Kick-off: field rover prototype

Our planetary robotics group needs its own test vehicle for driving and sampling trials on dunes and in quarries. It is an eight-wheeled, battery-driven planetary rover prototype with a sampling mast. Students will run it, repair it and rebuild it between campaigns. We build two a year.

Driving
- Dry loose sand, slopes up to 20°, and rocks 60 mm high with all eight wheels staying on the ground.
- It turns on the spot and does at least 0.15 m/s on the level.
- Two people carry it: 30 kg at most. It must pass our 700 mm laboratory door.

Sampling
- It picks up a stone of 0.2 kg, reaches at least 200 mm below the level of the wheels, and pushes into packed sand with 40 N for a few seconds.
- If the power goes, the arm stays where it is.
- A camera looks out from at least 700 mm above the ground while driving, and turns 70° to either side.

Supply and safety
- 12.8 V, 90 W on average, 1.5 hours per charge. It must take our existing chargers: 14.6 V, 4 A, plug 5.5 x 2.1 mm.
- Emergency stop following ISO 13850. It cuts every drive, and releasing it must start nothing.
- The battery is changed in the field within ten minutes, with hand keys only.
- Outdoor use in blown sand, no rain.

Cost: aim for €20,000 a rover, workshop hours included.

The university workshop is a normal jobbing shop with sheet work, welding, manual and CNC machines, a surface grinder and several kinds of printer. Around it are the usual suppliers for castings, moulded rubber and plastics, gear cutting, laser and water-jet cutting, plating, anodising, circuit boards and catalogue parts.

Please come back with a layout and the numbers behind it.

The designer's answer:

**What sand and slope ask of the wheels**

I size the drive at the mass limit, 30 kg or 294 N. A 20° slope takes 101 N, and rolling in loose sand, at a coefficient of 0.2, another 55 N. On 152 mm tyres that is 156 N x 0.076 m = 12 N m in all.

Turning on the spot drags the tyres sideways. With friction of 0.6 and the axles on average 192 mm from the middle, that is 34 N m. Over a track of 496 mm it asks 68 N on each side. With 29 N for rolling in sand that is 97 N, or 7.4 N m. Skid steering is therefore affordable, and steered wheels would only add actuators.

**Four motors for eight wheels**

Eight hub motors would need eight driver channels and eight leads across moving joints. A wheel that hangs free would also leave its motor useless. I drive each pair of wheels from one 32 mm planetary motor, rated 5.9 N m at 24 rpm. The load is 3 N m a pair on the slope and 3.7 N m in the turn, and about 5.4 N m reaches the wheels.

The motor stands 232 mm above the ground, out of the sand. Seven equal spur gears in a closed three-armed case carry the torque down and out to both axles. With module 2 and 26 teeth, the axles are 180 mm apart, which leaves 28 mm between tyres; 24 teeth would leave 14 mm.

At the gearhead's limit of 6 N m a tooth carries 231 N. On an 8 mm face that is 231 / (8 x 2 x 0.34) = 42 MPa, or about 63 MPa with the notch at its root. Hard-anodised 7075 bears about 80 MPa lastingly, so it will do for strength; wear of the flanks is to be tested. Only the motor's gear is steel, because the flat of a 6 mm shaft presses hard on its bore.

Each axle runs in two bearings 70 mm apart. The middle of the tyre lies only 3 mm beyond the middle of the outer one, so that bearing takes practically the whole wheel load.

**Keeping eight wheels on the rocks**

A rock of 60 mm under one wheel of a pair tilts the case by asin(60/180) = 19.5°. Hardened pins in arc slots allow 35° either way, which leaves 15° for the rocker's own tilt. With both cases swung toward each other, the inner tyres still clear by 24 mm.

The two rockers need a differential, so that the body takes their mean pitch. A cross bar with links would put its rod ends out in the sand. I use two side gears and two long pinions inside the body.

Each rocker sits on a 15 mm shaft. With half the limit weight on one side, doubled for bumps, 294 N acts 115 mm outside the outer bearing: 34 N m, or about 100 MPa there and 120 MPa at the rocker's key seat. The shaft's 303 steel yields at 205 MPa or more. Without the bump the key seat sees 60 MPa, or about 120 with its notch, against a fatigue strength of about 240. A 12 mm shaft would see about twice as much.

**A body that opens**

A welded box would need machining after welding and would bury the differential. Instead an 8 mm ribbed plate carries the half axles, the deck and the battery, and 1.5 mm sheet closes it. The half axles are screwed to the plate through two upright plates each. Electronics sit on a deck above the half axles, with a printed guard over the pinions, which rise through it. The battery lies at the rear, against the weight of the mast.

Foam seals the lid and the axles. The other sheet joints would let blown sand in, so they get a bead of neutral silicone as they are closed, and a new one after each repair that opens them. A rubber plug shuts the charging socket between charges.

**Pushing down without a strong elbow**

An elbowed arm pushing 40 N at half a metre needs 20 N m at its root. A straight lift needs only thrust. So the whole mast slides on two 10 mm rods, driven by a nut on a fixed Tr8 x 1.5 screw. At 3.8° of lead the screw locks itself: that takes a friction above tan 3.8° = 0.07, and brass on steel has about 0.15.

For 55 N, even with gritty friction of 0.35, thread and gears ask about 0.15 N m of the motor's 0.2 N m. The 44:30 gears give about 6.5 mm/s. Travel is 352 mm. The camera rides on the mast's head, so one column serves both jobs.

**A shoulder that stays put**

Here the budget decides. Industrial actuators in all six servo positions would take about a third of €20,000. One type of standard hobby servo, 3.2 N m at stall and about 1 N m lasting, serves all of them.

Two servos drive the shoulder at 4:1, for 7.5 N m lasting. Such servos turn back when unpowered, so each side has a slip brake: six disc springs press a steel disc on a lining with 240 N. Together they hold 2 x 240 N x 0.4 x 17.6 mm = 3.4 N m. I estimate that the arm asks 3.0 N m at most. While moving, 4.1 N m is left for the arm.

At stall the shoulder can put about 90 N on the scoop's lips: 20.6 N m over 0.23 m. The wrist therefore gets a milled yoke, a 4 mm fork and a headed pivot that takes thrust both ways. The camera's tilt joint, with almost no load, keeps 2 mm sheet.

**Making two a year**

No tooling pays at this volume. Structural plates are milled or laser-cut from 6061, sheet parts are laser-cut 5052, and shafts are turned from 303. Bores in a plate whose spacing matters are cut in one set-up. Holes that must align closely across a bend are drilled after bending. The same drive gear sits on all eight axles and both differential shafts. Tyres are bought model-truck tyres with foam inserts.

**Power, stop and leads**

The charger's 14.6 V suits a four-cell lithium iron phosphate battery. At 15 Ah it holds 192 Wh against the 135 Wh needed.

Each of the stop button's two contacts feeds one of two main relays in series. A latch, pulled in only by the start button, prevents a restart on release.

Each drive motor's lead arches from its cap to a plug in the wall, with slack for rocker and bogie. The mast's five leads hang in a 360 mm loop between two clips, because the lift would tear a taut lead.

**Assembly and service**

Half axles and differential go onto the chassis plate first, then deck, shell, rockers and finished gear cases. The arm is built on the bench and bolted to the front wall. The battery goes in last, just before the lid. A drive motor comes off with its tube by three outside screws, leaving the gears in their case.

**Check against the brief**

- Slope and turning: torque met, 5.4 N m a pair against 3 on the slope and 3.7 in a turn on level sand. Turning on the slope isn't shown: the side that pushes uphill needs about (64 + 28 + 50) N x 0.076 m / 2 = 5.4 N m a pair, which leaves no margin. A stronger gear motor has to be worked out for it; grip and stability are to be tested. Holding on a slope after a stop is missed: only friction in the gears resists, and it could roll onto someone. Each drive motor needs a power-off brake for 101 N x 0.076 m / 4 = 1.9 N m a pair, with a longer cap, more cores and plugs of more than eight pins. Brake, lead, gland and plugs have to be chosen together.
- Rocks of 60 mm: joint travel met, 103 mm across a pair; climbing them is to be tested. Partly missed for rocks beside the tyre: the gear cases hang only 44 mm above the ground. Tyres to clear 60 mm would measure at least 2 x (60 + 32) = 184 mm and ask for larger gears and cases and longer rockers: will 44 mm do there?
- Speed: met, 0.19 m/s at rated motor speed.
- Mass: budget 21 kg; adding up the parts gives nearer 24 kg. Both meet 30 kg; to be weighed.
- Door: met, 592 mm over the motor caps. That leaves (700 - 592) / 2 = 54 mm a side for the longer caps of the brakes and the room to pass, to be checked once the brakes are chosen.
- Stone of 0.2 kg: met at the wrist; held out sideways it asks 0.2 N m, and with the scoop's own weight less than 0.5 N m, of the wrist's 1 N m. Such a stone, about 75 cm³, is too big for the closed scoop, so the grip of the half-open jaws is to be tested.
- Depth: met, about 250 mm below the wheels.
- Push of 40 N: met at the lift. With jaws fully open it asks about 1.5 N m of the jaw servo, above its lasting 1 N m, so this is to be tested. If the servo overheats, the controller must hold each jaw to 25° for the push, which asks about 0.75 N m. Digging is allowed only with the wrist straight.
- Arm holding without power: missed so far. It is 3.4 against an estimated 3.0 N m at the shoulder, a thin margin, and wrist and jaws have only their servos' friction; to be tested. A counter-spring of 1.5 N m at the shoulder would leave the brakes 3.0 - 1.5 = 1.5 N m on the level. With the mast raised and leaned back on a 20° slope, nose up, the arm's weight falls behind the shoulder and adds to the spring, so its size is to be checked there. Wrist and jaws need friction washers, sized once their servos' turn-back torque is measured, which costs torque.
- Camera: met while driving, about 800 mm and 78° to either side. It sinks to about 520 mm when the scoop is at its lowest.
- Supply: met, 192 Wh for 135 Wh, with a socket for the existing plug.
- Stop: either contact cuts all drives, and release starts nothing. Conformity is to be tested.
- Battery change: twelve screws and two keys; to be timed.
- Blown sand: the drives are sealed. The body has foam at lid and axles, silicone in its other sheet joints and a plug in the charging socket. To be tested. All gears on the arm and mast are open and need brushing out, which is to be tested too. Safety of fingers is missed there: the gears could crush one and need printed guards that come off for the brush. Their shape and fixings have to be worked out around the swinging sectors, the sliding mast and its leads.
- Cost: not costed, so €20,000 isn't shown to be met; parts, outside work and workshop hours have to be added up before release. Hobby servos, bought tyres and repeated gears serve it.

**It may still roll, sink or pinch**

Stronger gear motors, motor brakes, counter-spring, washers and guards aren't in the model below yet. They all hold up its release, and so do the costing and your answer on the 44 mm under the gear cases.

design.py (build123d, millimetres) builds the pieces and their assembly, and ends with product, the parts list, where each made piece names the folder of its shop programs. Its other words: bodies: what moves as one, the first standing still; joins: how the copies of a body hold; joints: a tree, each at 0 in the pose drawn; flexible: thin and springy; stops: copies that meet at the end of a range; couples: gears, screws, belts and cables; rolls: how it runs on the floor; cables: drawn only; order: each copy with the way it comes from, and how far; show: about six seconds of the product at work; along: threaded on before the wire is fixed; digs: goes into the ground; yearly: how many are made in a year; spec: the ratings, loads, sizes and flows of such a product; drives: what moves each axis; tools: tool points with their payload; tolerances: datums, sizes and fits that matter, by piece. Part 1 of 5:

FILE: design.py
"""Eight-wheeled lunar rover field prototype: two rockers on a differential, four geared bogies, a sampling mast with a camera head."""

import math
from functools import cache

from build123d import *


# Standard sizes
CLEAR = {2.5: 2.9, 3: 3.4, 4: 4.5, 5: 5.5}  # clearance holes, ISO 273 medium
PITCH = {2.5: 0.45, 3: 0.5, 4: 0.7, 5: 0.8, 6: 1, 8: 1.25}
TAPPED = {3: 9, 4: 14, 5: 16, 6: 19}  # depth of blind tapped holes
SINK = 2.24  # countersunk head over thread, ISO 10642
EDGE, LEAD = 0.3, 0.5  # broken edge, lead-in chamfer
SLIP, RUN, TIGHT, M6_OVER = 0.02, 0.04, 0.03, 0.01  # what comes off, or is left on, a shaft or dowel
BRG_D, BRG_OD, BRG_W, BRG_INNER, BRG_RELIEF_D = 10, 22, 6, 13.8, 16  # bearing 6900-2RS
BIG_D, BIG_OD, BIG_W, BIG_INNER = 15, 32, 9, 20.4  # bearing 6002-2RS
BRG_SEAT, BIG_SEAT, BRG_JOURNAL = BRG_OD - 0.015, BIG_OD - 0.015, BRG_D + 0.01
BRG_FLOAT, BRG_LOOSE_SEAT = 0.3, BRG_OD + 0.03  # an axle's inner bearing finds its own depth, and retaining compound keeps it there
KEYS = {3: (10, 1.8, 1.4), 4: (12, 2.5, 1.8), 5: (16, 3, 2.3)}  # DIN 6885: length, depth in the shaft, depth in the hub
CLIP_T, CLIP_SLOT, BORE_CLIP_D, SHAFT_CLIP_D = 1, 1.1, 23, 11.5  # DIN 472 22 x 1, DIN 471 12 x 1
PAN_CLIP_D, PAN_CLIP_T = 7.6, 0.8  # DIN 471 8 x 0.8
BUSH_FLANGE = 1
DOWEL_D, DOWEL_L, DOWEL_DEEP = 3, 10, 6.5  # ISO 8734
RELIEF_D, RELIEF_W = 6.2, 2.5  # behind an M8 thread, DIN 76

# Running gear
TYRE_D, TYRE_W, TYRE_WIDEST_D, TYRE_WALL, TREAD_H, TREAD_N = 152, 88, 102, 3, 3, 16
HALF_TRACK, BOGIE_Y, ROCKER_Z = 248, 192, 208
GEAR_M, GEAR_N, GEAR_W, BACKLASH = 2, 26, 8, 0.12
STEP = GEAR_M * GEAR_N  # from gear to gear
ARMS = (90, 210, 330)  # leg and the two wheel arms
PIVOT_Z = TYRE_D / 2 + 2 * STEP * math.sin(math.radians(30))
BOGIE_SWING, ROCKER_SWING = 35, 16

# Bogie: z runs outward from the case's inner face, which lies at CASE_X
CASE_X, CASE_W, CASE_H, COVER_T, CROTCH_R = 169, 64, 19, 4, 12
CASE_WALL, CASE_FLOOR, PAD_H, BOSS_D, SCREW_BOSS_R, CUTTER_R = 3, 2.5, 9, 13.5, 4.5, 4.2
PAD_R = {"axle": 15, "idler": 10, "pivot": 21}
WAIST_OFF, CROTCH_AT, PIN_RECESS = 27, 34, 3
COVER_Z = CASE_H + COVER_T
GEAR_Z = PAD_H + 1
IDLER_BRG_Z = GEAR_Z + (GEAR_W - BRG_W) / 2
GEAR_HUB_D, GEAR_L, GEAR_BORE, IDLER_LIP_D = 20, 13, 12, 19
CAP_D, CAP_H, CAP_GAP, CAP_SEAT, CAP_SINK_D, SPANNER_PCD, SPANNER_HOLE = 28, 4.5, 0.3, 25.3, 10, 14, (3, 2.5)
SLEEVE_D, SLEEVE_L, COLLAR_D, COLLAR_L, SPACER_BORE, PIN_THREAD_L = 12, 11, 13, 4, 10.05, 11
STOP_D, BOGIE_STOP_L, ROCKER_STOP_L, BOGIE_STOP_R, ROCKER_STOP_R, STOP_PLAY, STOP_DEEP = 5, 14, 26, 16.5, 22, 0.3, 6  # hardened dowels, ISO 8734
WHEEL_Z = HALF_TRACK - CASE_X
AXLE_D, AXLE_BRG_Z, SEAL_W, SEAL_LAND = 14, WHEEL_Z - BRG_W, 7, 2
HOUSING_D, HOUSING_BORE, HOUSING_FLANGE_D, HOUSING_FLANGE_T, HOUSING_PCD = 28, 23, 44, 4, 36
RIM_D, RIM_LIP_D, RIM_WALL, RIM_BEAD, RIM_LIP_T = 82, 88, 1.6, 39, 3
RIM_HUB_Z, RIM_HUB_L, RIM_HUB_D, RIM_DISH, SPOKES, SPOKE_W = WHEEL_Z + SLEEVE_L, 14, 22, 8, 6, 5
AXLE_KEY_Z, AXLE_NECK, GEAR_KEY_Z = RIM_HUB_Z + 6, RIM_HUB_Z + RIM_HUB_L - 1, GEAR_Z + GEAR_L / 2
MOTOR_D, MOTOR_L, MOTOR_PCD, MOTOR_BOSS, MOTOR_SHAFT, MOTOR_FLAT, MOTOR_OUT = 32, 92, 26, 16, 6, 2.5, 20
MOTOR_GEAR_HOLE, MOTOR_GEAR_PCD = 11, 30
TUBE_D, TUBE_BASE_D, TUBE_BASE_L, TUBE_TAPER, TUBE_L, TUBE_BORE, TUBE_FLOOR = 38, 46, 26, 14, 78, 33, 2
TUBE_FLANGE_D, TUBE_FLANGE_T, TUBE_PCD, TUBE_SPIGOT_D, TUBE_SPIGOT_L = 60, 4, 53, 36, 3.5  # the motor comes off with its tube, by three screws from outside
O_RING, O_RING_Z, O_GROOVE_W = (35.5, 1.5), 74, 2  # bore and cord, and its place along the tube
MOTOR_CAP_D, MOTOR_CAP_SKIRT_D, MOTOR_CAP_Z, MOTOR_CAP_L, MOTOR_CAP_FLOOR, MOTOR_CAP_SKIRT_L = 43, 40, 78, 49, 43, 18
MOTOR_CAP_BORE, MOTOR_CAP_SLIT, TIE_Z, TIE_W, TIE_T = 32, (2, 15), 81, 4.8, 1.3
MOTOR_LEAD_Z, MOTOR_SOCKET_R, GLAND_D, GLAND_PITCH, GLAND_L, GLAND_H, GLAND_SEAT_D, GLAND_SEAT_R = 111, 5, 8, 1, 4.5, 12, 13, 20.5

# Rockers and differential: along each shaft z is the distance from the middle of the rover
ROCKER_X, ROCKER_T, BEAM_T, BEAM_H, ROCKER_HUB_T, ROCKER_BOSS_R, ROCKER_LIP = 139, 28, 14, 28, 22, 22, 2
ROCKER_DROP = ROCKER_Z - PIVOT_Z
ROCKER_SLOPE = math.degrees(math.atan2(ROCKER_DROP, BOGIE_Y))
TRUNK_IN, TRUNK_HEAD, TRUNK_OUT, TRUNK_D, TRUNK_BORE, TRUNK_HEAD_D, TRUNK_PCD, TRUNK_SEAT, TRUNK_SINK_D = 25, 118, 137, 38, 29, 56, 46, 132, 8
SHAFT_END, SHAFT_COLLAR_D, END_WASHER_D, END_WASHER_T = 9, 20, 17, 3
DUST_RING = (53.6, 62, 4)  # bore, outside, thickness; the housing's head squeezes it by 29%
SIDE_GEAR_X = TRUNK_IN - GEAR_L
PINION_N, PINION_HUB_D, PINION_PIN, PINION_LAP, PINION_SET_L = 18, 18, 8, 5, 5
PINION_HALF, PINION_END = TRUNK_IN - BUSH_FLANGE - 0.1, SIDE_GEAR_X + GEAR_W + 1
PINION_R = GEAR_M * (GEAR_N + PINION_N) / 2
PINION_SPREAD = math.degrees(math.asin(GEAR_M * PINION_N / 2 / PINION_R))
PINION_ANGLES = [90 + 90 / GEAR_N + side * PINION_SPREAD for side in (1, -1)]  # a quarter of a tooth off centre, so that both rockers key on level
STAND_T, STAND_W, STAND_SCREW_Y, PEDESTAL_R, PEDESTAL_BORE, DIFF_PLATE_TOP = 10, 64, 24, 29, TRUNK_D + 0.4, 51

# Body
BODY_W, BODY_FRONT, BODY_REAR, BODY_R, BELLY, SHELL_TOP = 244, -210, 280, 20, 168.5, 353.5
BODY_L, BODY_Y = BODY_REAR - BODY_FRONT, (BODY_FRONT + BODY_REAR) / 2
SKIN, SHELL_GAP, REAR_PANEL_W, FIT_GAP = 1.5, 44, 80, 0.3
FRAME_T, RAIL_W, RIB_W, AXLE_RIB_W = 8, 10, 12, 18
FOAM_T, FOAM_GAP, SEAM_STRIP_T, LID_SPACER_D = 3, 2, 2, 6  # foam is drawn free, and squeezed by a quarter to a third
FRAME_Z, TOP_RIM_Z = BELLY + SKIN, SHELL_TOP - FOAM_GAP - FRAME_T
FRAME_TOP, LID_TOP = FRAME_Z + FRAME_T, SHELL_TOP + SKIN
SEAM_Z = (FRAME_Z + FRAME_T / 2, TOP_RIM_Z + FRAME_T / 2)  # the two rows of shell screws
SIDE_SCREW_Y, END_SCREW_X, PANEL_SCREW_X, BASE_SCREW_X = (-165, -50, 95, 235), 85, 31, 55
RAIL_X = BODY_W / 2 - SKIN - RAIL_W / 2
COVER_SCREWS = [(side * RAIL_X, y) for side in (1, -1) for y in (-140, 60, 255)] + [(0, BODY_FRONT + SKIN + RAIL_W / 2), (0, BODY_REAR - SKIN - RAIL_W / 2)]
TIE_BAR_D, TIE_BAR_Y, TIE_BAR_Z = 10, (-181, 251), 318
OUTLET_Y, OUTLET_Z, OUTLET_D, OUTLET_FACE, OUTLET_TAIL, PLUG_H, PLUG_L = (-135, 249), 226, 16, 4, 19, 25, 30  # M12 sockets and angled plugs of the motors, IEC 61076-2-101
FOOT_D, FOOT_H = 36, 6
STOP_BOX, STOP_BOX_H, STOP_BOX_BASE, STOP_FIX, STOP_HEAD_D, STOP_RISE, STOP_TRAVEL, STOP_WALL = 68, 53, 27, 54, 40, 39, 5, 2.5
STOP_X, STOP_Y, STOP_Z, STOP_ENTRY_Z, STOP_BRACKET_W, STOP_BRACKET_H, STOP_BRACKET_T, STOP_BOLT_Y = 162, 26, 300, 316, 66, 56, 3, 20
AERIAL_AT, AERIAL_H, LID_BUTTON_AT, LAMP_AT, LID_GROMMET_AT = (0, -20), 130, (85, 18), (70, 256), (76, 150)
GROMMET, LID_GROMMET, LARGE_GROMMET, GROMMET_WAYS_PCD = (8, 11, 1.5), (6, 9, 1.5), (20, 25, 2), 12  # hole, flange, flange thickness
ARM_LEAD_D, STOP_LEAD_D, GROMMET_WAYS = 3, 4, ((10, 0), (2, 135))  # each lead fills its way; count and first angle of the ways in the upper and the lower grommet
MAIN_SWITCH_Z, FUSE_Z, FUSE_HOLDER_L, MAIN_SWITCH_HOLE, CHARGE_Z, CHARGE_HOLE = 332, 306, 32, 12.2, 284, 8.2
BRACKET_T, BRACKET_R = 2, 2  # sheet and inner bend radius of the arm's brackets
P_CLIP_D, P_CLIP_W, P_CLIP_T, P_CLIP_REACH, P_CLIP_TAPPED = 6.4, 10, 1.2, 10.5, 11

# Inside the body
BATTERY, BATTERY_Y, BATTERY_RIB_Y, BATTERY_SCREW_X = (151, 98, 95), 195, (165, 225), 92
CRADLE_L, CRADLE_LIP, CRADLE_LIP_L, STRAP_W, STRAP_WAIST = 202, 20, 120, 74, 44
BATTERY_TABS, BATTERY_TAB, RECEPTACLE = [(side * 50, -43) for side in (1, -1)], (6.3, 0.8, 8), (9.5, 5, 20)  # plus, minus; DIN 46244
MAIN_FUSE, MAIN_FUSE_HOLES, MAIN_FUSE_AT = (14, 30, 22), 40, (68, 128)
DECK_W, DECK_FRONT, DECK_REAR, DECK_T, DECK_POST_H, DECK_WINDOW = 224, -188, 138, 3, 60, (76, 84)
DECK_POSTS = [(side * 104, y) for side in (1, -1) for y in (-180, -62, 130)]
DECK_TOP = FRAME_TOP + DECK_POST_H + DECK_T
GUARD, GUARD_WALL, GUARD_HOLES, GUARD_EAVE, GUARD_SLOT, GUARD_SLOT_PITCH = (78, 86, 31), 1.6, 92, 6, (5, 2), 12  # its room
BOARD, BOARD_AT, BOARD_HOLES, BOARD_POST_H = (116, 124, 1.6), (0, -118), (108, 116), 8
BOARD_TOP = DECK_TOP + BOARD_POST_H + BOARD[2]
SERVO_NAMES = ("far shoulder", "near shoulder", "pan", "tilt", "wrist", "jaw")
SOCKETS = {"battery": (-42, 46), **{name: (49, 44 - 10 * k) for k, name in enumerate(("converter", "rear", "front", "lift"))}, "servo rail": (49, -34),
           **{name: (-49, 26 - 11 * k) for k, name in enumerate(("computer", "lamp", "stop", "start", "upper limit", "lower limit"))}, **{name: (-34 + 14 * k, -55) for k, name in enumerate(SERVO_NAMES)},
           **{f"{name} signals": (-24 + 17 * k, -34) for k, name in enumerate(("lift", "rear", "front"))}, "USB": (27, -16)}  # on the control board
DRIVER, DRIVER_HOLES, DRIVER_AT = (42, 48), 54, {"front": (85, -125), "rear": (85, 85), "lift": (-85, -125)}
COMPUTER, COMPUTER_HOLES, COMPUTER_AT = (85, 56), 64, (0, 94)
USB_PORTS, USB_SHELL, USB_GRIP, USB_L = [(y, z) for y in (-1, -18) for z in (11.6, 19.8)], (12, 4.5, 9), (15, 7.6, 24), 30  # type A, in the computer's far edge
RADIO, RADIO_HOLES, RADIO_AT = (40, 54, 16), 62, (80, -8)
CONVERTER, CONVERTER_HOLES, CONVERTER_AT = (40, 52, 20), 60, (-78, -8)

# Servo, standard size, with a round horn: its ears lie on z = 0, its output is the z axis
SERVO_L, SERVO_W, SERVO_UP, SERVO_DOWN, SERVO_AX, SERVO_EARS, SERVO_EAR_T, SERVO_HOLES = 40.4, 20, 10, 26.7, 10.1, 54.5, 2.5, (49.5, 10)
SERVO_MID = SERVO_AX - SERVO_L / 2
SERVO_SCREWS = [(SERVO_MID + a * SERVO_HOLES[0] / 2, b * SERVO_HOLES[1] / 2) for a in (1, -1) for b in (1, -1)]
SERVO_WINDOW = (41.5, 21, 2)
SERVO_SOCKET, SERVO_SOCKET_X, SERVO_SOCKET_Z = (8, 3, 4.5), -22, -22  # one in each side; the lead is plugged in once the servo is in its window
HORN_D, HORN_T, HORN_Z, HORN_PCD, HORN_HOLE = 20, 2.5, 17, 14, 3.1
HORN_SCREWS = [(HORN_PCD / 2, 0), (-HORN_PCD / 2, 0)]
FINE_M, FINE_BACKLASH, SERVO_PINION_N, FINE_W, PINION_BORE = 1, 0.08, 26, 5, 6

# Shoulder
SHOULDER_Y, SHOULDER_Z, LEAN, SHOULDER_RANGE = -265, 318, 7, (-35, 8)
BASE_T, BASE_W, BASE_STEM_W, BASE_WAIST_Z, BASE_GROMMET_Z, GROMMET_POCKET_D = 6, 124, 80, 278, (330, 215), 30
BASE_FACE = BODY_FRONT - BASE_T
CHEEK_X, CHEEK_T, CHEEK_SCREW_Z, CHEEK_TAPPED, CHEEK_SLOT_AT = 40, 6, (-26, -4, 18), 12.5, (25, 25)
SHOULDER_D, SECTOR_N, SECTOR_TEETH, SECTOR_HUB_D, SHOULDER_SERVO_ANGLE = 10, 104, 21, 18, 77
SECTOR_X = CHEEK_X + CHEEK_T + HORN_Z + FINE_W  # outer face of sectors and pinions
SECTOR_L = HORN_Z + FINE_W - BUSH_FLANGE - 0.2
SHOULDER_KEY_X, HUB_KEY_L, HUB_SET_X = 58, 36, 10
STOP_BAR_D, STOP_BAR_Z, BUFFER_D, BUFFER_L, STOP_LUG = 10, -24, 14, 8, (6, 10)  # the lug's reach past the bar, and its width
STOP_LEANS = (LEAN + SHOULDER_RANGE[0] - 2, LEAN + SHOULDER_RANGE[1] + 2)  # the carriage meets the bar's buffers with its lugs, and with its rear edges
# Slip brake on each cheek: 2 x 240 N x 0.4 x 17.6 mm = 3.4 N m, against an estimated 3 that the arm asks at most when the power is off; too thin a margin until a counter-spring is sized
BRAKE_D, BRAKE_T, LINING_BORE, LINING_T = 40, 2.5, 30, 3
DISC_SPRING, DISC_SPRINGS = (10.2, 20, 0.5), 6  # DIN 2093 C, 1.15 high when free and 0.75 as fitted
TOOL_CAMERA_AT, TOOL_CAMERA_D, TOOL_CAMERA_L, SHELF_Z, SHELF_W, SHELF_H, SHELF_SCREW_Z, SHELF_SCREW_X = (25, -246), 30, 80, 246, 30, 28, (258, 268), 8

# Carriage and mast: origin on the shoulder's axis, y rearward, z along the rods
ROD_D, ROD_X, ROD_Y, ROD_RECESS, ROD_SEAT, SCREW_Y, LIFT_Y = 10, 15, -88, 4, 10.1, -72, -35
GUIDE_W, GUIDE_T, GUIDE_FRONT, GUIDE_REAR, UPPER_GUIDE_Z, LOWER_GUIDE_Z = 52, 12, -102, -17, 36, -38
GUIDE_SCREW_Y, GUIDE_DOWEL_Y, SIDE_T, SIDE_FRONT, SIDE_REAR = (-55, -25), (-70, -32), 4, -76, 22
LIMIT_AT, LIMIT_PROUD, LIMIT_L = (-18, -64), 0.7, 24  # set so that each switches 0.7 before the mast meets its stop
LIMIT_CLIP_AT = (-10.5, -29)  # screw of the clip under the upper guide block, which holds both switches' leads off the lift's gears
HUB_W, HUB_TOP, HUB_BOTTOM, HUB_SCREWS, HUB_PIN_AT, HUB_PIN_D, HUB_PIN_L, HUB_PIN_DEEP = 18, 13, -30, [(4.5, -25), (-4.5, -25)], (0, -13), 4, 20, 9.5
NUT_N, LIFT_N, NUT_D, NUT_JOURNAL, NUT_THREAD_L, LIFT_GEAR_Z, LIFT_GEAR_W, LIFT_HUB_D, LIFT_HUB_L = 30, 44, 14.5, 12, 20, 4, 6, 16, 8
NUT_BRG_OD, NUT_BRG_W, NUT_BRG_INNER, NUT_BRG_FLANGE, NUT_FLOAT, WIPER_T = 21, 5, 14.8, (23, 1.1), 0.3, 3  # bearing F6801-2RS
NUT_BRG_SEAT = NUT_BRG_OD - 0.015  # N7
SCREW_D, SCREW_PITCH, SCREW_END_L, SCREW_END_HOLE, NUT_BORE = 8, 1.5, 10, 8.1, 8.5  # lead screw Tr8 x 1.5, DIN 103; at 3.8 degrees it locks itself
MOUNT_W, MOUNT_H, MOUNT_ROOF, MOUNT_BORE, MOUNT_SCREW, MOUNT_KEY_HOLE = 32, 18, 3, 23, 12, 6
LIFT_MOTOR_D, LIFT_MOTOR_L, LIFT_MOTOR_PCD, LIFT_MOTOR_BOSS, LIFT_MOTOR_SHAFT, LIFT_MOTOR_OUT = 22, 68, 17, 12, 4, 12
LIFT_MOTOR_Z = UPPER_GUIDE_Z + GUIDE_T + MOUNT_H
LIFT_SHAFT_D, LIFT_SHAFT_END, LIFT_SOCKET_D, LIFT_SOCKET_L, LIFT_SET_Z = 8, -46, 9.8, 10, LIFT_MOTOR_Z - 8
ENCODER_D, ENCODER_L, ENCODER_HOLES = 22, 34, 30
MAGNET_D, MAGNET_T, MAGNET_SEAT, MAGNET_GAP, FLAT_L = 6, 2.5, 6.1, 1, 8
FOOT_TOP, HEAD_Z, END_T, MAST_REAR, MAST_FOOT_W, MAST_FOOT_FRONT, HEAD_W, HEAD_FRONT = -111, 329, 12, -61, 48, -105, 64, -177
DOWN_LEADS = (3, MAST_FOOT_FRONT - P_CLIP_D / 2 - P_CLIP_T)  # the leads of wrist and jaws run taut from head to foot, before the guide blocks
HEAD_CLIP_AT, UNDER_CLIP_AT, FOOT_CLIP_AT = (-HEAD_W / 2, ROD_Y + P_CLIP_REACH, END_T / 2), (-14, DOWN_LEADS[1] - P_CLIP_REACH, 0), (DOWN_LEADS[0] - P_CLIP_REACH, MAST_FOOT_FRONT, END_T / 2)  # screws of the cable clips
LOOP_LEADS, LOOP_PCD, LOOP_CLIP_D = ("jaw", "pan", "camera", "tilt", "wrist"), 5.1, 8  # the mast's leads lie in a ring, which a clip grips at each end of the lift's loop
LOOP_POST_AT, LOOP_POST_H, LOOP_SPLAY = (-21, -44), 40, 45  # the carriage's clip stands over the shoulder servo, and aims the loop past the mast's head and ahead of the sector
LIFT_RANGE = (UPPER_GUIDE_Z + GUIDE_T + BUSH_FLANGE - HEAD_Z, LOWER_GUIDE_Z - BUSH_FLANGE - FOOT_TOP)

# Camera head
PAN_Y, PAN_N, PAN_ANGLE, PAN_JOURNAL, PAN_RECESS, PAN_RECESS_D, PAN_POST_PCD, PAN_POST_H, PAN_DECK_D, PAN_DECK_T = -101, 44, 60, 8, 3, 16, 32, 40, 42, 4
PAN_SERVO_Y, PAN_SERVO_POST_H, PAN_PINION_L, PAN_PINION_W = PAN_Y - FINE_M * (PAN_N + SERVO_PINION_N) / 2, 20, 27, 8
HEAD_POCKETS, HEAD_POCKET, HEAD_SKIN = [(side * 21.5, PAN_SERVO_Y - 14) for side in (1, -1)], (15, 46), 2.5
PAN_GEAR_Z = HEAD_Z + END_T + BUSH_FLANGE
PAN_DECK_Z = PAN_GEAR_Z + 1 + FINE_W + PAN_POST_H
CAMERA, LENS_D, TILT_OFFSET = (40, 28, 50), 17, -4

# Frame and fork of the tilt axis, about the servo
SFRAME_BASE, SFRAME_W, SFRAME_FRONT_END, SFRAME_REAR_END, SFRAME_REAR, SFRAME_SCREW_Y = -46, 30, 20, 7, -33, 9
FORK_WEB, FORK_W, FORK_REAR, FORK_SCREW = 32, 26, -38, 12
FORK_MID = (HORN_Z + BRACKET_T + FORK_REAR) / 2
NUT_PLATE = (7, 18, 4)
PIVOT_D, PIVOT_BORE, PIVOT_L, PIVOT_HEAD_D, PIVOT_HEAD_T = 5, 3.1, 6.1, 7.5, 1

# Wrist: the same outline in thicker metal, since it takes the 90 N that the shoulder gives at the scoop's lips
WRIST_Y, WRIST_ANGLE = -80, 78
YOKE_LEG, YOKE_BASE, YOKE_SCREWS, WRIST_FORK_T, WRIST_FORK_R = 5, 6, (13, 8), 4, 5
WRIST_PIVOT_D, WRIST_PIVOT_BORE, WRIST_PIVOT_L, WRIST_PIVOT_HEAD = 8, 4.1, WRIST_FORK_T + BUSH_FLANGE + 0.1, (14, 2)  # it takes the thrust both ways; the horn is left free on its spline

# Scoop: x across the jaws, y toward the lips, z up from the servo's ears
JAW_X, JAW_OPEN, JAW_WIDEST, PALM_BACK, PALM_FRONT, PALM_ENDS, PALM_TOP, PALM_SCREW_Z = FINE_M * SERVO_PINION_N / 2, 12, 40, 19, 13, (-28, 34), 16, 7
PALM_HORN_HOLE, PALM_ROOF = HORN_D + 0.6, SERVO_UP + 0.5
JAW_T, JAW_R, JAW_NECK, JAW_HUB_R, JAW_TAB_Y, JAW_TAB_H, JAW_BOLT_Y = 3, 4, 16, 11, (29, 53), 29, (35, 47)
SCOOP_BACK, SCOOP_KNEE, SCOOP_TIP, SCOOP_H, SCOOP_WALL = 26, 52, 72, 36, 2

LOW, HIGH = (Align.CENTER, Align.CENTER, Align.MIN), (Align.CENTER, Align.CENTER, Align.MAX)


def polar(r, angle, about=(0, 0)):
    return about[0] + r * math.cos(math.radians(angle)), about[1] + r * math.sin(math.radians(angle))


def bolt_circle(d, count, start=0, about=(0, 0)):
    return [polar(d / 2, start + 360 * k / count, about) for k in range(count)]


def corners(wide, long, about=(0, 0)):
    return [(about[0] + a * wide / 2, about[1] + b * long / 2) for a in (1, -1) for b in (1, -1)]


IDLERS_AT = [polar(STEP, arm) for arm in ARMS]
MOTOR_AT, *AXLES_AT = [polar(2 * STEP, arm) for arm in ARMS]
CASE_SCREWS = [polar(side * WAIST_OFF, arm + 90, polar(1.5 * STEP, arm)) for arm in ARMS for side in (1, -1)] + [polar(CROTCH_AT, arm + 60) for arm in ARMS]
PINIONS_AT = [polar(PINION_R, angle) for angle in PINION_ANGLES]
STAND_X = (TRUNK_IN + STAND_T / 2, TRUNK_HEAD - STAND_T / 2)
STAND_SCREWS = [(side * x, end * STAND_SCREW_Y) for x in STAND_X for side in (1, -1) for end in (1, -1)]
BATTERY_SCREWS = [(side * BATTERY_SCREW_X, y) for side in (1, -1) for y in BATTERY_RIB_Y]
SHOULDER_SERVO_AT = polar(FINE_M * (SECTOR_N + SERVO_PINION_N) / 2, SHOULDER_SERVO_ANGLE)
STOP_BAR_AT = polar(-STOP_BAR_Z, STOP_LEANS[1] - 90, polar(SIDE_REAR + BUFFER_D / 2, STOP_LEANS[1]))
RODS_AT = [(ROD_X, ROD_Y), (-ROD_X, ROD_Y)]
MOUNT_SCREWS = [(MOUNT_SCREW, MOUNT_SCREW), (-MOUNT_SCREW, -MOUNT_SCREW)]
MOUNT_DOWELS = [(x, -y) for x, y in MOUNT_SCREWS]
ENCODER_SCREWS = [(ENCODER_HOLES / 2, 0), (-ENCODER_HOLES / 2, 0)]
PAN_SERVO_SCREWS = [(y, PAN_SERVO_Y + x) for x, y in SERVO_SCREWS]
SIDE_SCREWS, SIDE_DOWELS = [[(y, z + GUIDE_T / 2) for z in (UPPER_GUIDE_Z, LOWER_GUIDE_Z) for y in row] for row in (GUIDE_SCREW_Y, GUIDE_DOWEL_Y)]
TUBE_SCREWS = bolt_circle(TUBE_PCD, 3, 90, MOTOR_AT)
GUARD_SCREWS = [(side * GUARD_HOLES / 2, 0) for side in (1, -1)]


def ear_screws(at, apart):
    return [(at[0], at[1] + end * apart / 2) for end in (1, -1)]


UNIT_SCREWS = [p for at, apart in [*((at, DRIVER_HOLES) for at in DRIVER_AT.values()), (COMPUTER_AT, COMPUTER_HOLES), (RADIO_AT, RADIO_HOLES), (CONVERTER_AT, CONVERTER_HOLES)] for p in ear_screws(at, apart)]
UNIT_SCREWS += GUARD_SCREWS + [(MAIN_FUSE_AT[0] + side * MAIN_FUSE_HOLES / 2, MAIN_FUSE_AT[1]) for side in (1, -1)]


# Features that many pieces share

def level(z):
    return Plane.XY.offset(z)


def underside(z):
    """A face that looks down, with x as in the piece (so y runs the other way)."""
    return Plane((0, 0, z), (1, 0, 0), (0, 0, -1))


def half_section(*rows):
    """Sketch for a revolve about Z, from rows of (diameter, z) or (diameter, z, chamfer)."""
    spots, points = [Vector(row[0] / 2, row[1]) for row in rows], []
    for k, (row, spot) in enumerate(zip(rows, spots)):
        beside = spots[k - 1], spots[(k + 1) % len(rows)]
        points += [spot + (other - spot).normalized() * row[2] for other in beside] if len(row) > 2 else [spot]
    with BuildSketch(Plane.XZ) as sketch:
        with BuildLine():
            Polyline(*points, close=True)
        make_face()
    return sketch.sketch


def outline(*points, r=0):
    """Sketch of a polygon whose corners are rounded."""
    with BuildSketch() as sketch:
        with BuildLine():
            Polyline(*points, close=True)
        make_face()
        if r:
            fillet(sketch.vertices(), r)
    return sketch.sketch


def holes(d, depth, at, face, mouth=0):
    """Holes from a face into the piece; mouth: the diameter of their countersink."""
    with Locations(face):
        with Locations(*at):
            Cylinder(d / 2, depth, align=HIGH, mode=Mode.SUBTRACT)
            if mouth:
                Cone(d / 2, mouth / 2, (mouth - d) / 2, align=HIGH, mode=Mode.SUBTRACT)


def seats(d, depth, at, face):
    """Bores that fit, with a lead-in."""
    holes(d, depth, at, face, d + 2 * EDGE)


def holes_along(d, depth, at, way):
    """Holes from points in space, all drilled the same way."""
    for point in at:
        holes(d, depth, [(0, 0)], Plane(point, z_dir=-Vector(way)))


def bosses(d, z0, z1, at=((0, 0),)):
    with Locations(*[(x, y, z0) for x, y in at]):
        Cylinder(d / 2, z1 - z0, align=LOW)


def keyway(width, bore, z0, z1, angle=0):
    """Broached keyway in a hub, toward +x unless turned."""
    with Locations(Location((0, 0, z0), angle)):
        Box(bore / 2 + KEYS[width][2], width, z1 - z0, align=(Align.MIN, Align.CENTER, Align.MIN), mode=Mode.SUBTRACT)


def keyseat(width, shaft, z, length=None):
    """Sketch of a round-ended keyseat on the +x side of a shaft, at its floor."""
    with BuildSketch(Plane.YZ.offset(shaft / 2 - KEYS[width][1])) as sketch:
        with Locations((0, z)):
            SlotOverall(length or KEYS[width][0], width, rotation=90)
    return sketch.sketch


@cache
def gear_outline(module, teeth, backlash):
    """Sketch of a 20 degree involute spur gear with a tooth on +x."""
    pitch_r, pressure = module * teeth / 2, math.radians(20)
    base_r, tip_r, root_r = pitch_r * math.cos(pressure), pitch_r + module, pitch_r - 1.25 * module

    def half_tooth(r):
        roll = math.acos(min(base_r / r, 1))
        return math.degrees((math.pi * module - 2 * backlash) / 4 / pitch_r + math.tan(pressure) - pressure - math.tan(roll) + roll)

    foot_r = max(base_r, root_r + 0.4 * module)
    flank = [(root_r, half_tooth(foot_r) + math.degrees(0.22 * module / root_r))]
    flank += [(r, half_tooth(r)) for r in (foot_r + (tip_r - foot_r) * k / 4 for k in range(5))]
    rising, falling = [polar(r, -a) for r, a in flank], [polar(r, a) for r, a in flank[::-1]]
    with BuildLine() as tooth:
        Spline(*rising)
        ThreePointArc(rising[-1], (tip_r, 0), falling[0])
        Spline(*falling)
        ThreePointArc(falling[-1], polar(root_r, 180 / teeth), polar(root_r, 360 / teeth - flank[0][1]))
    return Sketch([Face(Wire([edge.rotate(Axis.Z, 360 * k / teeth) for k in range(teeth) for edge in tooth.edges()]))])


def teeth(module, count, z, width):
    extrude(level(z) * gear_outline(module, count, BACKLASH if module == GEAR_M else FINE_BACKLASH), width, dir=(0, 0, 1))


def arc_slot(radius, middle, swing):
    """Sketch of the slot in which a stop pin meets the ends after the swing to either side."""
    half = swing - math.degrees(STOP_PLAY / radius)
    with BuildSketch() as sketch:
        SlotArc(CenterArc((0, 0), radius, middle - half, 2 * half, mode=Mode.PRIVATE), STOP_D + 2 * STOP_PLAY)
    return sketch.sketch


def bent_strip(plane, thick, radius, *points):
    """Sketch of a bent sheet's section, from the corner points of its mid-line."""
    with BuildLine() as mid:
        FilletPolyline(*points, radius=radius + thick / 2)
    line, left, right = mid.wire(), [], []
    for edge in line.order_edges():
        for side, edges in ((1, left), (-1, right)):
            spots = [edge @ u + (edge % u).cross(Vector(0, 0, side * thick / 2)) for u in (0, 0.5, 1)]
            edges.append(Edge.make_line(spots[0], spots[2]) if edge.geom_type == GeomType.LINE else Edge.make_three_point_arc(*spots))
    ends = [Edge.make_line(left[0] @ 0, right[0] @ 0), Edge.make_line(left[-1] @ 1, right[-1] @ 1)]
    return plane * Face(Wire(left + right + ends))


# Bogies and wheels

def bogie_outline(width, crotch):
    with BuildSketch() as sketch:
        with PolarLocations(STEP, len(ARMS), ARMS[0]):
            SlotCenterToCenter(2 * STEP, width)
        if crotch:
            fillet(sketch.vertices().filter_by(lambda v: Vector(v).length < STEP), crotch)
    return sketch.sketch


def make_bogie_case():
    with BuildPart() as case:
        extrude(bogie_outline(CASE_W, CROTCH_R), CASE_H)
        with BuildSketch(level(CASE_FLOOR)) as room:
            add(bogie_outline(CASE_W - 2 * CASE_WALL, 0))
            with Locations(*CASE_SCREWS):
                Circle(SCREW_BOSS_R, mode=Mode.SUBTRACT)
            fillet(room.vertices().filter_by(lambda v: any(abs(math.dist((v.X, v.Y), p) - SCREW_BOSS_R) < 0.01 and sum(v.distance_to(e) < 0.01 and e.geom_type == GeomType.LINE for e in room.edges()) for p in CASE_SCREWS)), CUTTER_R)
        extrude(amount=CASE_H, mode=Mode.SUBTRACT)
        for kind, at in (("axle", [MOTOR_AT, *AXLES_AT]), ("idler", IDLERS_AT), ("pivot", [(0, 0)])):
            bosses(2 * PAD_R[kind], CASE_FLOOR, PAD_H, at)
        bosses(BOSS_D, PAD_H, IDLER_BRG_Z, [(0, 0), *IDLERS_AT])
        seats(BRG_LOOSE_SEAT, BRG_W + BRG_FLOAT, [MOTOR_AT, *AXLES_AT], level(PAD_H))
        holes(BRG_RELIEF_D, BRG_W + 1, [MOTOR_AT, *AXLES_AT], level(PAD_H))  # clears the inner ring
        seats(BRG_D, PIN_RECESS, IDLERS_AT, level(IDLER_BRG_Z))
        holes(5, IDLER_BRG_Z, IDLERS_AT, level(IDLER_BRG_Z))
        seats(BRG_D, IDLER_BRG_Z, [(0, 0)], level(IDLER_BRG_Z))
        holes(STOP_D, BOGIE_STOP_L / 2, [(0, BOGIE_STOP_R)], underside(0))  # blind, so that the pin can't reach the gears
        holes(3, TAPPED[3], CASE_SCREWS, level(CASE_H))
    return case.part


def make_bogie_cover():
    with BuildPart() as cover:
        extrude(bogie_outline(CASE_W, CROTCH_R), COVER_T)
        top = level(COVER_T)
        seats(BOSS_D, COVER_T, [(0, 0), *IDLERS_AT], top)
        seats(HOUSING_D, COVER_T, AXLES_AT, top)
        holes(3, COVER_T, [p for at in AXLES_AT for p in bolt_circle(HOUSING_PCD, 3, 90, at)] + TUBE_SCREWS, top)
        seats(TUBE_SPIGOT_D, COVER_T, [MOTOR_AT], top)
        holes(CLEAR[3], COVER_T, CASE_SCREWS, top, mouth=SINK * 3)
    return cover.part


def make_idler_gear():
    with BuildPart() as gear:
        teeth(GEAR_M, GEAR_N, 0, GEAR_W)
        lip = IDLER_BRG_Z - GEAR_Z
        revolve(half_section((0, 0), (IDLER_LIP_D, 0), (IDLER_LIP_D, lip), (BRG_SEAT, lip), (BRG_SEAT, GEAR_W - LEAD), (BRG_SEAT + 2 * LEAD, GEAR_W), (0, GEAR_W)), Axis.Z, mode=Mode.SUBTRACT)
    return gear.part


def plain_bore(d, z0, z1):
    """Through bore with a lead-in at each end."""
    revolve(half_section((0, z0), (d + 2 * EDGE, z0), (d, z0 + EDGE), (d, z1 - EDGE), (d + 2 * EDGE, z1), (0, z1)), Axis.Z, mode=Mode.SUBTRACT)


def make_drive_gear():
    with BuildPart() as gear:
        teeth(GEAR_M, GEAR_N, 0, GEAR_W)
        revolve(half_section((0, GEAR_W), (GEAR_HUB_D, GEAR_W), (GEAR_HUB_D, GEAR_L, EDGE), (0, GEAR_L)), Axis.Z)
        plain_bore(GEAR_BORE, 0, GEAR_L)
        keyway(4, GEAR_BORE, 0, GEAR_L)
    return gear.part


def make_motor_gear():  # it runs in a bearing of the case, and the motor's shaft slips into it
    shoulder = PAD_H - GEAR_Z
    end = shoulder - BRG_W + 0.2
    with BuildPart() as gear:
        teeth(GEAR_M, GEAR_N, 0, GEAR_W)
        revolve(half_section((0, end), (BRG_JOURNAL, end, LEAD), (BRG_JOURNAL, shoulder), (COLLAR_D, shoulder), (COLLAR_D, 0), (0, 0)), Axis.Z)
        with BuildSketch(level(end)):
            Circle(MOTOR_SHAFT / 2 + SLIP)
            split(bisect_by=Plane.YZ.offset(MOTOR_FLAT + SLIP), keep=Keep.BOTTOM)
        extrude(amount=GEAR_W - end, mode=Mode.SUBTRACT)
        with Locations((0, 0, GEAR_W)):
            Cone(MOTOR_FLAT - 0.1, MOTOR_SHAFT / 2 + EDGE, MOTOR_SHAFT / 2 + EDGE - MOTOR_FLAT + 0.1, align=HIGH, mode=Mode.SUBTRACT)
        holes(MOTOR_GEAR_HOLE, GEAR_W, bolt_circle(MOTOR_GEAR_PCD, 6, 30), level(GEAR_W))
    return gear.part


def capped_shank():
    """Rows of the domed cap and the shoulder that idler pins and bogie pins share."""
    under, shoulder = COVER_Z + CAP_GAP, IDLER_BRG_Z + BRG_W
    return [(BRG_D, shoulder), (BOSS_D - RUN, shoulder, EDGE), (BOSS_D - RUN, under), (CAP_D, under), (CAP_D, COVER_Z + CAP_H - 2.5), (CAP_D - 4, COVER_Z + CAP_H - 0.7), (CAP_D - 9, COVER_Z + CAP_H)]


def make_idler_pin():
    tip = IDLER_BRG_Z - PIN_RECESS + 0.3
    with BuildPart() as pin:
        revolve(half_section((CLEAR[5], tip), (BRG_D - SLIP, tip, EDGE), (BRG_D - SLIP, IDLER_BRG_Z + BRG_W), *capped_shank()[1:], (CAP_SINK_D, COVER_Z + CAP_H), (CAP_SINK_D, CAP_SEAT), (CLEAR[5], CAP_SEAT)), Axis.Z)
    return pin.part


PIVOT_STACK = 2 * COLLAR_L + 2 * BRG_W + SLEEVE_L  # from the case to the pivot's nut


def make_bogie_pin():
    nut, tip = -PIVOT_STACK, -PIVOT_STACK - PIN_THREAD_L
    with BuildPart() as pin:
        revolve(half_section((0, tip), (8, tip, 1), (8, nut, 0.6), (RELIEF_D, nut), (RELIEF_D, nut + RELIEF_W), (BRG_D - SLIP, nut + RELIEF_W, LEAD), (BRG_D - SLIP, IDLER_BRG_Z + BRG_W), *capped_shank()[1:], (0, COVER_Z + CAP_H)), Axis.Z)
        holes(*SPANNER_HOLE, bolt_circle(SPANNER_PCD, 2), level(COVER_Z + CAP_H))  # for a pin spanner
    return pin.part


def spacer(d, length):
    with BuildPart() as ring:
        Cylinder(d / 2, length, align=LOW)
        holes(SPACER_BORE, length, [(0, 0)], level(length))
    return ring.part


def make_spacer_sleeve():
    return spacer(SLEEVE_D, SLEEVE_L)


def make_pivot_collar():
    return spacer(COLLAR_D, COLLAR_L)


def make_axle():
    start, gear_end, neck = PAD_H - BRG_W + 0.2, GEAR_Z + GEAR_L, AXLE_NECK
    with BuildPart() as axle:
        revolve(half_section((0, start), (BRG_JOURNAL, start, LEAD), (BRG_JOURNAL, PAD_H), (GEAR_BORE + TIGHT, PAD_H, EDGE), (GEAR_BORE + TIGHT, gear_end), (AXLE_D, gear_end), (AXLE_D, AXLE_BRG_Z, EDGE), (BRG_D - SLIP, AXLE_BRG_Z),
                             (BRG_D - SLIP, neck, LEAD), (RELIEF_D, neck), (RELIEF_D, neck + RELIEF_W), (8, neck + RELIEF_W, 0.6), (8, neck + 14, 1), (0, neck + 14)), Axis.Z)
        extrude(keyseat(4, GEAR_BORE, GEAR_KEY_Z), 4, mode=Mode.SUBTRACT)
        extrude(keyseat(3, BRG_D, AXLE_KEY_Z), 3, mode=Mode.SUBTRACT)
    return axle.part


def make_axle_housing():
    start, flange, seal = CASE_H + 0.3, COVER_Z + HOUSING_FLANGE_T, WHEEL_Z + SEAL_LAND
    end = seal + SEAL_W
    with BuildPart() as housing:
        revolve(half_section((HOUSING_BORE, start, EDGE), (HOUSING_D - RUN, start, LEAD), (HOUSING_D - RUN, COVER_Z), (HOUSING_FLANGE_D, COVER_Z, EDGE), (HOUSING_FLANGE_D, flange, LEAD), (HOUSING_D, flange), (HOUSING_D, end, LEAD),
                             (BRG_OD, end, LEAD), (BRG_OD, seal), (IDLER_LIP_D, seal), (IDLER_LIP_D, WHEEL_Z), (BRG_SEAT, WHEEL_Z), (BRG_SEAT, AXLE_BRG_Z - 0.5), (HOUSING_BORE, AXLE_BRG_Z - 1.5)), Axis.Z)
        holes(CLEAR[3], HOUSING_FLANGE_T, bolt_circle(HOUSING_PCD, 3, 90), level(flange))
    return housing.part


def make_rim():
    inside, start, lip, hub = RIM_D - 2 * RIM_WALL, WHEEL_Z - RIM_BEAD, WHEEL_Z + RIM_BEAD, RIM_HUB_Z + RIM_HUB_L
    with BuildPart() as rim:
        revolve(half_section((inside, start), (RIM_D, start, 0.8), (RIM_D, lip), (RIM_LIP_D, lip), (RIM_LIP_D, lip + RIM_LIP_T, 1), (inside, lip + RIM_LIP_T, 1.5), (inside, hub + RIM_DISH),
                             (RIM_HUB_D, hub), (BRG_D, hub, EDGE), (BRG_D, RIM_HUB_Z, EDGE), (inside, RIM_HUB_Z)), Axis.Z)
        with BuildSketch(level(RIM_HUB_Z)) as windows:
            Circle(inside / 2 - 1.5)
            Circle(RIM_HUB_D / 2 + 1, mode=Mode.SUBTRACT)
            with PolarLocations(inside / 4, SPOKES):
                Rectangle(inside / 2, SPOKE_W, mode=Mode.SUBTRACT)
            fillet(windows.vertices(), CUTTER_R)
        extrude(amount=RIM_HUB_L + RIM_DISH, mode=Mode.SUBTRACT)
        keyway(3, BRG_D, RIM_HUB_Z, hub)
    return rim.part


def make_motor_tube():
    spigot, (near, far) = TUBE_SPIGOT_D - RUN, (O_RING_Z - O_GROOVE_W / 2, O_RING_Z + O_GROOVE_W / 2)
    with BuildPart() as tube:
        revolve(half_section((MOTOR_BOSS, -TUBE_SPIGOT_L), (spigot, -TUBE_SPIGOT_L, LEAD), (spigot, 0), (TUBE_FLANGE_D, 0, EDGE), (TUBE_FLANGE_D, TUBE_FLANGE_T, LEAD), (TUBE_BASE_D, TUBE_FLANGE_T), (TUBE_BASE_D, TUBE_BASE_L),
                             (TUBE_D, TUBE_BASE_L + TUBE_TAPER), (TUBE_D, near), (O_RING[0], near), (O_RING[0], far), (TUBE_D, far), (TUBE_D, TUBE_L, 0.8), (TUBE_BORE, TUBE_L, EDGE), (TUBE_BORE, TUBE_FLOOR), (MOTOR_BOSS, TUBE_FLOOR)), Axis.Z)
        holes(CLEAR[3], TUBE_SPIGOT_L + TUBE_FLOOR, bolt_circle(MOTOR_PCD, 4, 45), underside(-TUBE_SPIGOT_L), mouth=SINK * 3)
        holes(CLEAR[3], TUBE_FLANGE_T, bolt_circle(TUBE_PCD, 3, 90), level(TUBE_FLANGE_T))
    return tube.part


def make_motor_cap():  # it slips over the O-ring by hand, and the cable tie draws its slit skirt shut
    bore, seat, lead, (slit, slit_l) = TUBE_D + RUN, COVER_Z + TUBE_L - MOTOR_CAP_Z, MOTOR_LEAD_Z - MOTOR_CAP_Z, MOTOR_CAP_SLIT
    with BuildPart() as cap:
        revolve(half_section((bore, 0, LEAD), (MOTOR_CAP_SKIRT_D, 0), (MOTOR_CAP_SKIRT_D, MOTOR_CAP_SKIRT_L), (MOTOR_CAP_D, MOTOR_CAP_SKIRT_L + 6), (MOTOR_CAP_D, MOTOR_CAP_L - 6), (MOTOR_CAP_D - 4, MOTOR_CAP_L - 1.5), (MOTOR_CAP_D - 12, MOTOR_CAP_L),
                             (0, MOTOR_CAP_L), (0, MOTOR_CAP_FLOOR), (MOTOR_CAP_BORE, MOTOR_CAP_FLOOR), (MOTOR_CAP_BORE, seat), (bore, seat)), Axis.Z)
        holes_along(GLAND_SEAT_D, MOTOR_CAP_D / 2 - GLAND_SEAT_R, [(0, MOTOR_CAP_D / 2, lead)], (0, -1, 0))
        holes_along(GLAND_D, 8, [(0, MOTOR_CAP_D / 2, lead)], (0, -1, 0))
        with BuildSketch(Plane.XZ):  # on the underside
            SlotOverall(2 * slit_l, slit, rotation=90)
        extrude(amount=MOTOR_CAP_D, mode=Mode.SUBTRACT)
    return cap.part


# Rockers and differential

ROCKER_ENDS = [(end * BOGIE_Y, -ROCKER_DROP) for end in (-1, 1)]


def make_rocker():
    seat = ROCKER_T - ROCKER_LIP
    with BuildPart() as rocker:
        with BuildSketch() as beam:
            for x, y in ROCKER_ENDS:
                SlotCenterPoint((x / 2, y / 2), (0, 0), BEAM_H)
            with Locations((0, 0), *ROCKER_ENDS):
                Circle(ROCKER_BOSS_R)
            fillet(beam.vertices().filter_by(lambda v: any(v.distance_to(e) < 0.01 for e in beam.edges().filter_by(GeomType.LINE))), CROTCH_R)
        extrude(amount=BEAM_T)
        bosses(2 * ROCKER_BOSS_R - 4, BEAM_T, ROCKER_HUB_T)
        bosses(2 * ROCKER_BOSS_R - 1, BEAM_T, ROCKER_T, ROCKER_ENDS)
        below = [(x, -y) for x, y in ROCKER_ENDS]
        seats(BRG_SEAT, seat, below, underside(0))
        holes(IDLER_LIP_D, ROCKER_T, below, underside(0))
        holes(BORE_CLIP_D, CLIP_SLOT, ROCKER_ENDS, level(seat - 2 * BRG_W - SLEEVE_L))
        seats(BIG_D, ROCKER_HUB_T, [(0, 0)], underside(0))
        keyway(5, BIG_D, 0, ROCKER_HUB_T, 90)
        extrude(arc_slot(ROCKER_STOP_R, -ROCKER_SLOPE, ROCKER_SWING), STOP_DEEP, dir=(0, 0, 1), mode=Mode.SUBTRACT)
        for x, y in ROCKER_ENDS:
            extrude(Pos(x, y, ROCKER_T) * arc_slot(BOGIE_STOP_R, -90, BOGIE_SWING), STOP_DEEP, dir=(0, 0, -1), mode=Mode.SUBTRACT)
    return rocker.part


ROCKER_KEY_X, SIDE_KEY_X = ROCKER_X + ROCKER_HUB_T / 2, SIDE_GEAR_X + GEAR_L / 2

def make_rocker_shaft():
    end, seat, journal = ROCKER_X + ROCKER_HUB_T - 0.5, GEAR_BORE - SLIP, BIG_D - 0.01
    with BuildPart() as shaft:
        revolve(half_section((0, SHAFT_END), (seat, SHAFT_END, LEAD), (seat, SIDE_GEAR_X - CLIP_SLOT), (SHAFT_CLIP_D, SIDE_GEAR_X - CLIP_SLOT), (SHAFT_CLIP_D, SIDE_GEAR_X), (seat, SIDE_GEAR_X), (seat, TRUNK_IN + 0.5), (journal, TRUNK_IN + 0.5, LEAD),
                             (journal, TRUNK_OUT), (SHAFT_COLLAR_D, TRUNK_OUT), (SHAFT_COLLAR_D, ROCKER_X), (BIG_D - SLIP, ROCKER_X), (BIG_D - SLIP, end, LEAD), (0, end)), Axis.Z)
        holes(6, TAPPED[6], [(0, 0)], level(end))
        extrude(keyseat(4, GEAR_BORE, SIDE_KEY_X), 4, mode=Mode.SUBTRACT)
        extrude(keyseat(5, BIG_D, ROCKER_KEY_X), 5, mode=Mode.SUBTRACT)
    return shaft.part


ROCKER_STOP_AT = polar(ROCKER_STOP_R, -ROCKER_SLOPE)
TRUNK_SCREWS = bolt_circle(TRUNK_PCD, 4, 45)


def make_rocker_housing():
    with BuildPart() as housing:
        revolve(half_section((BIG_SEAT, TRUNK_IN, LEAD), (TRUNK_D - RUN, TRUNK_IN, LEAD), (TRUNK_D - RUN, TRUNK_HEAD), (TRUNK_HEAD_D, TRUNK_HEAD, EDGE), (TRUNK_HEAD_D, TRUNK_OUT, LEAD), (BIG_SEAT, TRUNK_OUT, LEAD),
                             (BIG_SEAT, TRUNK_OUT - BIG_W), (TRUNK_BORE, TRUNK_OUT - BIG_W), (TRUNK_BORE, TRUNK_IN + BIG_W), (BIG_SEAT, TRUNK_IN + BIG_W)), Axis.Z)
        holes(CLEAR[4], TRUNK_OUT - TRUNK_HEAD, TRUNK_SCREWS, level(TRUNK_OUT))
        holes(TRUNK_SINK_D, TRUNK_OUT - TRUNK_SEAT, TRUNK_SCREWS, level(TRUNK_OUT))
        holes(STOP_D, TRUNK_OUT - TRUNK_HEAD, [ROCKER_STOP_AT], level(TRUNK_OUT))
    return housing.part


STAND_FOOT = FRAME_TOP - ROCKER_Z
PINION_SET_HOLES = [((x, DIFF_PLATE_TOP, STAND_T / 2), DIFF_PLATE_TOP - y) for x, y in PINIONS_AT]
STAND_HOLES = [(end * STAND_SCREW_Y, STAND_FOOT, STAND_T / 2) for end in (1, -1)]


def stand_screw_holes():
    holes_along(4, TAPPED[4], STAND_HOLES, (0, 1, 0))


def make_pedestal():
    with BuildPart() as pedestal:
        with BuildSketch() as face:
            with Locations((0, STAND_FOOT)):
                Rectangle(STAND_W, PEDESTAL_R - STAND_FOOT, align=(Align.CENTER, Align.MIN))
            fillet(face.vertices().group_by(Axis.Y)[-1], PEDESTAL_R - 4)
        extrude(amount=STAND_T)
        holes(PEDESTAL_BORE, STAND_T, [(0, 0)], level(STAND_T))
        holes(4, STAND_T, TRUNK_SCREWS, level(STAND_T))
        stand_screw_holes()
    return pedestal.part


def make_differential_plate():
    with BuildPart() as plate:
        with BuildSketch() as face:
            with Locations((0, STAND_FOOT)):
                Rectangle(STAND_W, DIFF_PLATE_TOP - STAND_FOOT, align=(Align.CENTER, Align.MIN))
            fillet(face.vertices().group_by(Axis.Y)[-1], 10)
        extrude(amount=STAND_T)
        seats(TRUNK_D, STAND_T, [(0, 0)], level(STAND_T))
        seats(PINION_PIN, STAND_T, PINIONS_AT, level(STAND_T))
        for at, deep in PINION_SET_HOLES:
            holes_along(4, deep, [at], (0, -1, 0))
        stand_screw_holes()
    return plate.part


def make_differential_pinion():
    with BuildPart() as pinion:
        revolve(half_section((0, -PINION_HALF), (PINION_HUB_D, -PINION_HALF, EDGE), (PINION_HUB_D, PINION_HALF, EDGE), (0, PINION_HALF)), Axis.Z)
        teeth(GEAR_M, PINION_N, -PINION_LAP, PINION_LAP + PINION_END)
        plain_bore(PINION_PIN + 2, -PINION_HALF, PINION_HALF)
    return pinion.part


# Body

def body_outline(inset):
    with BuildSketch() as sketch:
        with Locations((0, BODY_Y)):
            RectangleRounded(BODY_W - 2 * inset, BODY_L - 2 * inset, BODY_R - inset)
    return sketch.sketch


def seam_screws(row):
    """The screws of the lower (0) or upper (1) seam: thread, point on the shell, way in, and what else they hold."""
    front = BASE_SCREW_X if row else PANEL_SCREW_X
    z, found = SEAM_Z[row], []
    for side in (1, -1):
        found += [(3, (side * BODY_W / 2, y, z), (-side, 0, 0), "shell") for y in SIDE_SCREW_Y]
        found += [(3, (side * END_SCREW_X, BODY_FRONT, z), (0, 1, 0), "shell"), (3, (side * END_SCREW_X, BODY_REAR, z), (0, -1, 0), "shell")]
        found += [(4, (side * front, BODY_FRONT, z), (0, 1, 0), "arm"), (3, (side * PANEL_SCREW_X, BODY_REAR, z), (0, -1, 0), "panel")]
        found += [(4, (BODY_W / 2, STOP_Y + side * STOP_BOLT_Y, z), (-1, 0, 0), "stop")] * row
    return found


def rail_holes(row):
    holes(3, FRAME_T, COVER_SCREWS, level(FRAME_T))
    for thread, (x, y, _), way, _ in seam_screws(row):
        holes_along(thread, SKIN + RAIL_W, [(x, y, FRAME_T / 2)], way)


def make_chassis_frame():
    with BuildPart() as frame:
        with BuildSketch():
            add(body_outline(SKIN))
            add(body_outline(SKIN + RAIL_W), mode=Mode.SUBTRACT)
            for wide, rows in ((AXLE_RIB_W, (-STAND_SCREW_Y, STAND_SCREW_Y)), (RIB_W, BATTERY_RIB_Y)):
                with Locations(*[(0, y) for y in rows]):
                    Rectangle(2 * RAIL_X, wide)
            for x, y in DECK_POSTS:
                SlotCenterPoint((x + math.copysign(4, x), y), (x, y), RIB_W)
        extrude(amount=FRAME_T)
        rail_holes(0)
        holes(CLEAR[4], FRAME_T, STAND_SCREWS, level(FRAME_T))
        holes(4, FRAME_T, DECK_POSTS + BATTERY_SCREWS, level(FRAME_T))
    return frame.part


def make_top_rim():
    with BuildPart() as rim:
        extrude(body_outline(SKIN) - body_outline(SKIN + RAIL_W), FRAME_T)
        rail_holes(1)
    return rim.part


def shell_holes(side):
    """Diameter, point and way in of each hole in one half of the shell."""
    x, way = side * BODY_W / 2, (-side, 0, 0)
    found = [(CLEAR[thread], at, way_in) for row in (0, 1) for thread, at, way_in, _ in seam_screws(row) if at[0] * side > 0]
    found += [(TRUNK_HEAD_D + 1, (x, 0, ROCKER_Z), way)] + [(CLEAR[5], (x, y, TIE_BAR_Z), way) for y in TIE_BAR_Y] + [(OUTLET_D + 0.2, (x, y, OUTLET_Z), way) for y in OUTLET_Y]
    if side > 0:
        found += [(GROMMET[0], (x, STOP_Y, STOP_ENTRY_Z), way)]
    return found


def shell_line(side):
    edge, wall, front, rear = side * SHELL_GAP / 2, side * (BODY_W - SKIN) / 2, BODY_FRONT + SKIN / 2, BODY_REAR - SKIN / 2
    return [(edge, front), (wall, front), (wall, rear), (edge, rear)]


def shell(side):
    with BuildPart() as half:
        extrude(bent_strip(level(BELLY), SKIN, BODY_R - SKIN, *shell_line(side)), SHELL_TOP - BELLY, dir=(0, 0, 1))
        for d, at, way in shell_holes(side):
            holes_along(d, SKIN, [at], way)
    return half.part


def make_near_shell():
    return shell(1)


def make_far_shell():
    return shell(-1)


def make_floor():
    with BuildPart() as floor:
        extrude(body_outline(SKIN + FIT_GAP), SKIN)
        holes(CLEAR[3], SKIN, COVER_SCREWS, level(SKIN))
        holes(CLEAR[4], SKIN, STAND_SCREWS, level(SKIN))
    return floor.part


def make_lid():
    with BuildPart() as lid:
        extrude(body_outline(0), SKIN)
        holes(CLEAR[3], SKIN, COVER_SCREWS, level(SKIN))
        for d, at in ((CLEAR[4], AERIAL_AT), (CHARGE_HOLE, LID_BUTTON_AT), (CHARGE_HOLE, LAMP_AT), (LID_GROMMET[0], LID_GROMMET_AT)):
            holes(d, SKIN, [at], level(SKIN))
    return lid.part


def make_lid_gasket():
    with BuildPart() as gasket:
        extrude(body_outline(SKIN) - body_outline(SKIN + RAIL_W), FOAM_T)
        holes(LID_SPACER_D, FOAM_T, COVER_SCREWS, level(FOAM_T))
    return gasket.part


def make_seam_strip():  # closes the slot between the shell's halves
    with BuildPart() as strip:
        Box(SHELL_GAP, FRAME_T, SEAM_STRIP_T, align=LOW)
    return strip.part


def make_dust_ring():
    bore, outside, thick = DUST_RING
    with BuildPart() as ring:
        Cylinder(outside / 2, thick, align=LOW)
        holes(bore, thick, [(0, 0)], level(thick))
    return ring.part


def make_rear_panel():
    with BuildPart() as panel:
        with BuildSketch():
            with Locations((0, (BELLY + SHELL_TOP) / 2)):
                RectangleRounded(REAR_PANEL_W, SHELL_TOP - BELLY, 3)
        extrude(amount=SKIN)
        holes(CLEAR[3], SKIN, [(side * PANEL_SCREW_X, z) for side in (1, -1) for z in SEAM_Z], level(SKIN))
        holes(MAIN_SWITCH_HOLE, SKIN, [(0, MAIN_SWITCH_Z), (0, FUSE_Z)], level(SKIN))
        holes(CHARGE_HOLE, SKIN, [(0, CHARGE_Z)], level(SKIN))
    return panel.part


def tapped_bar(d, length):
    with BuildPart() as bar:
        Cylinder(d / 2, length, align=LOW)
        holes(5, TAPPED[5], [(0, 0)], level(length))
        holes(5, TAPPED[5], [(0, 0)], underside(0))
    return bar.part
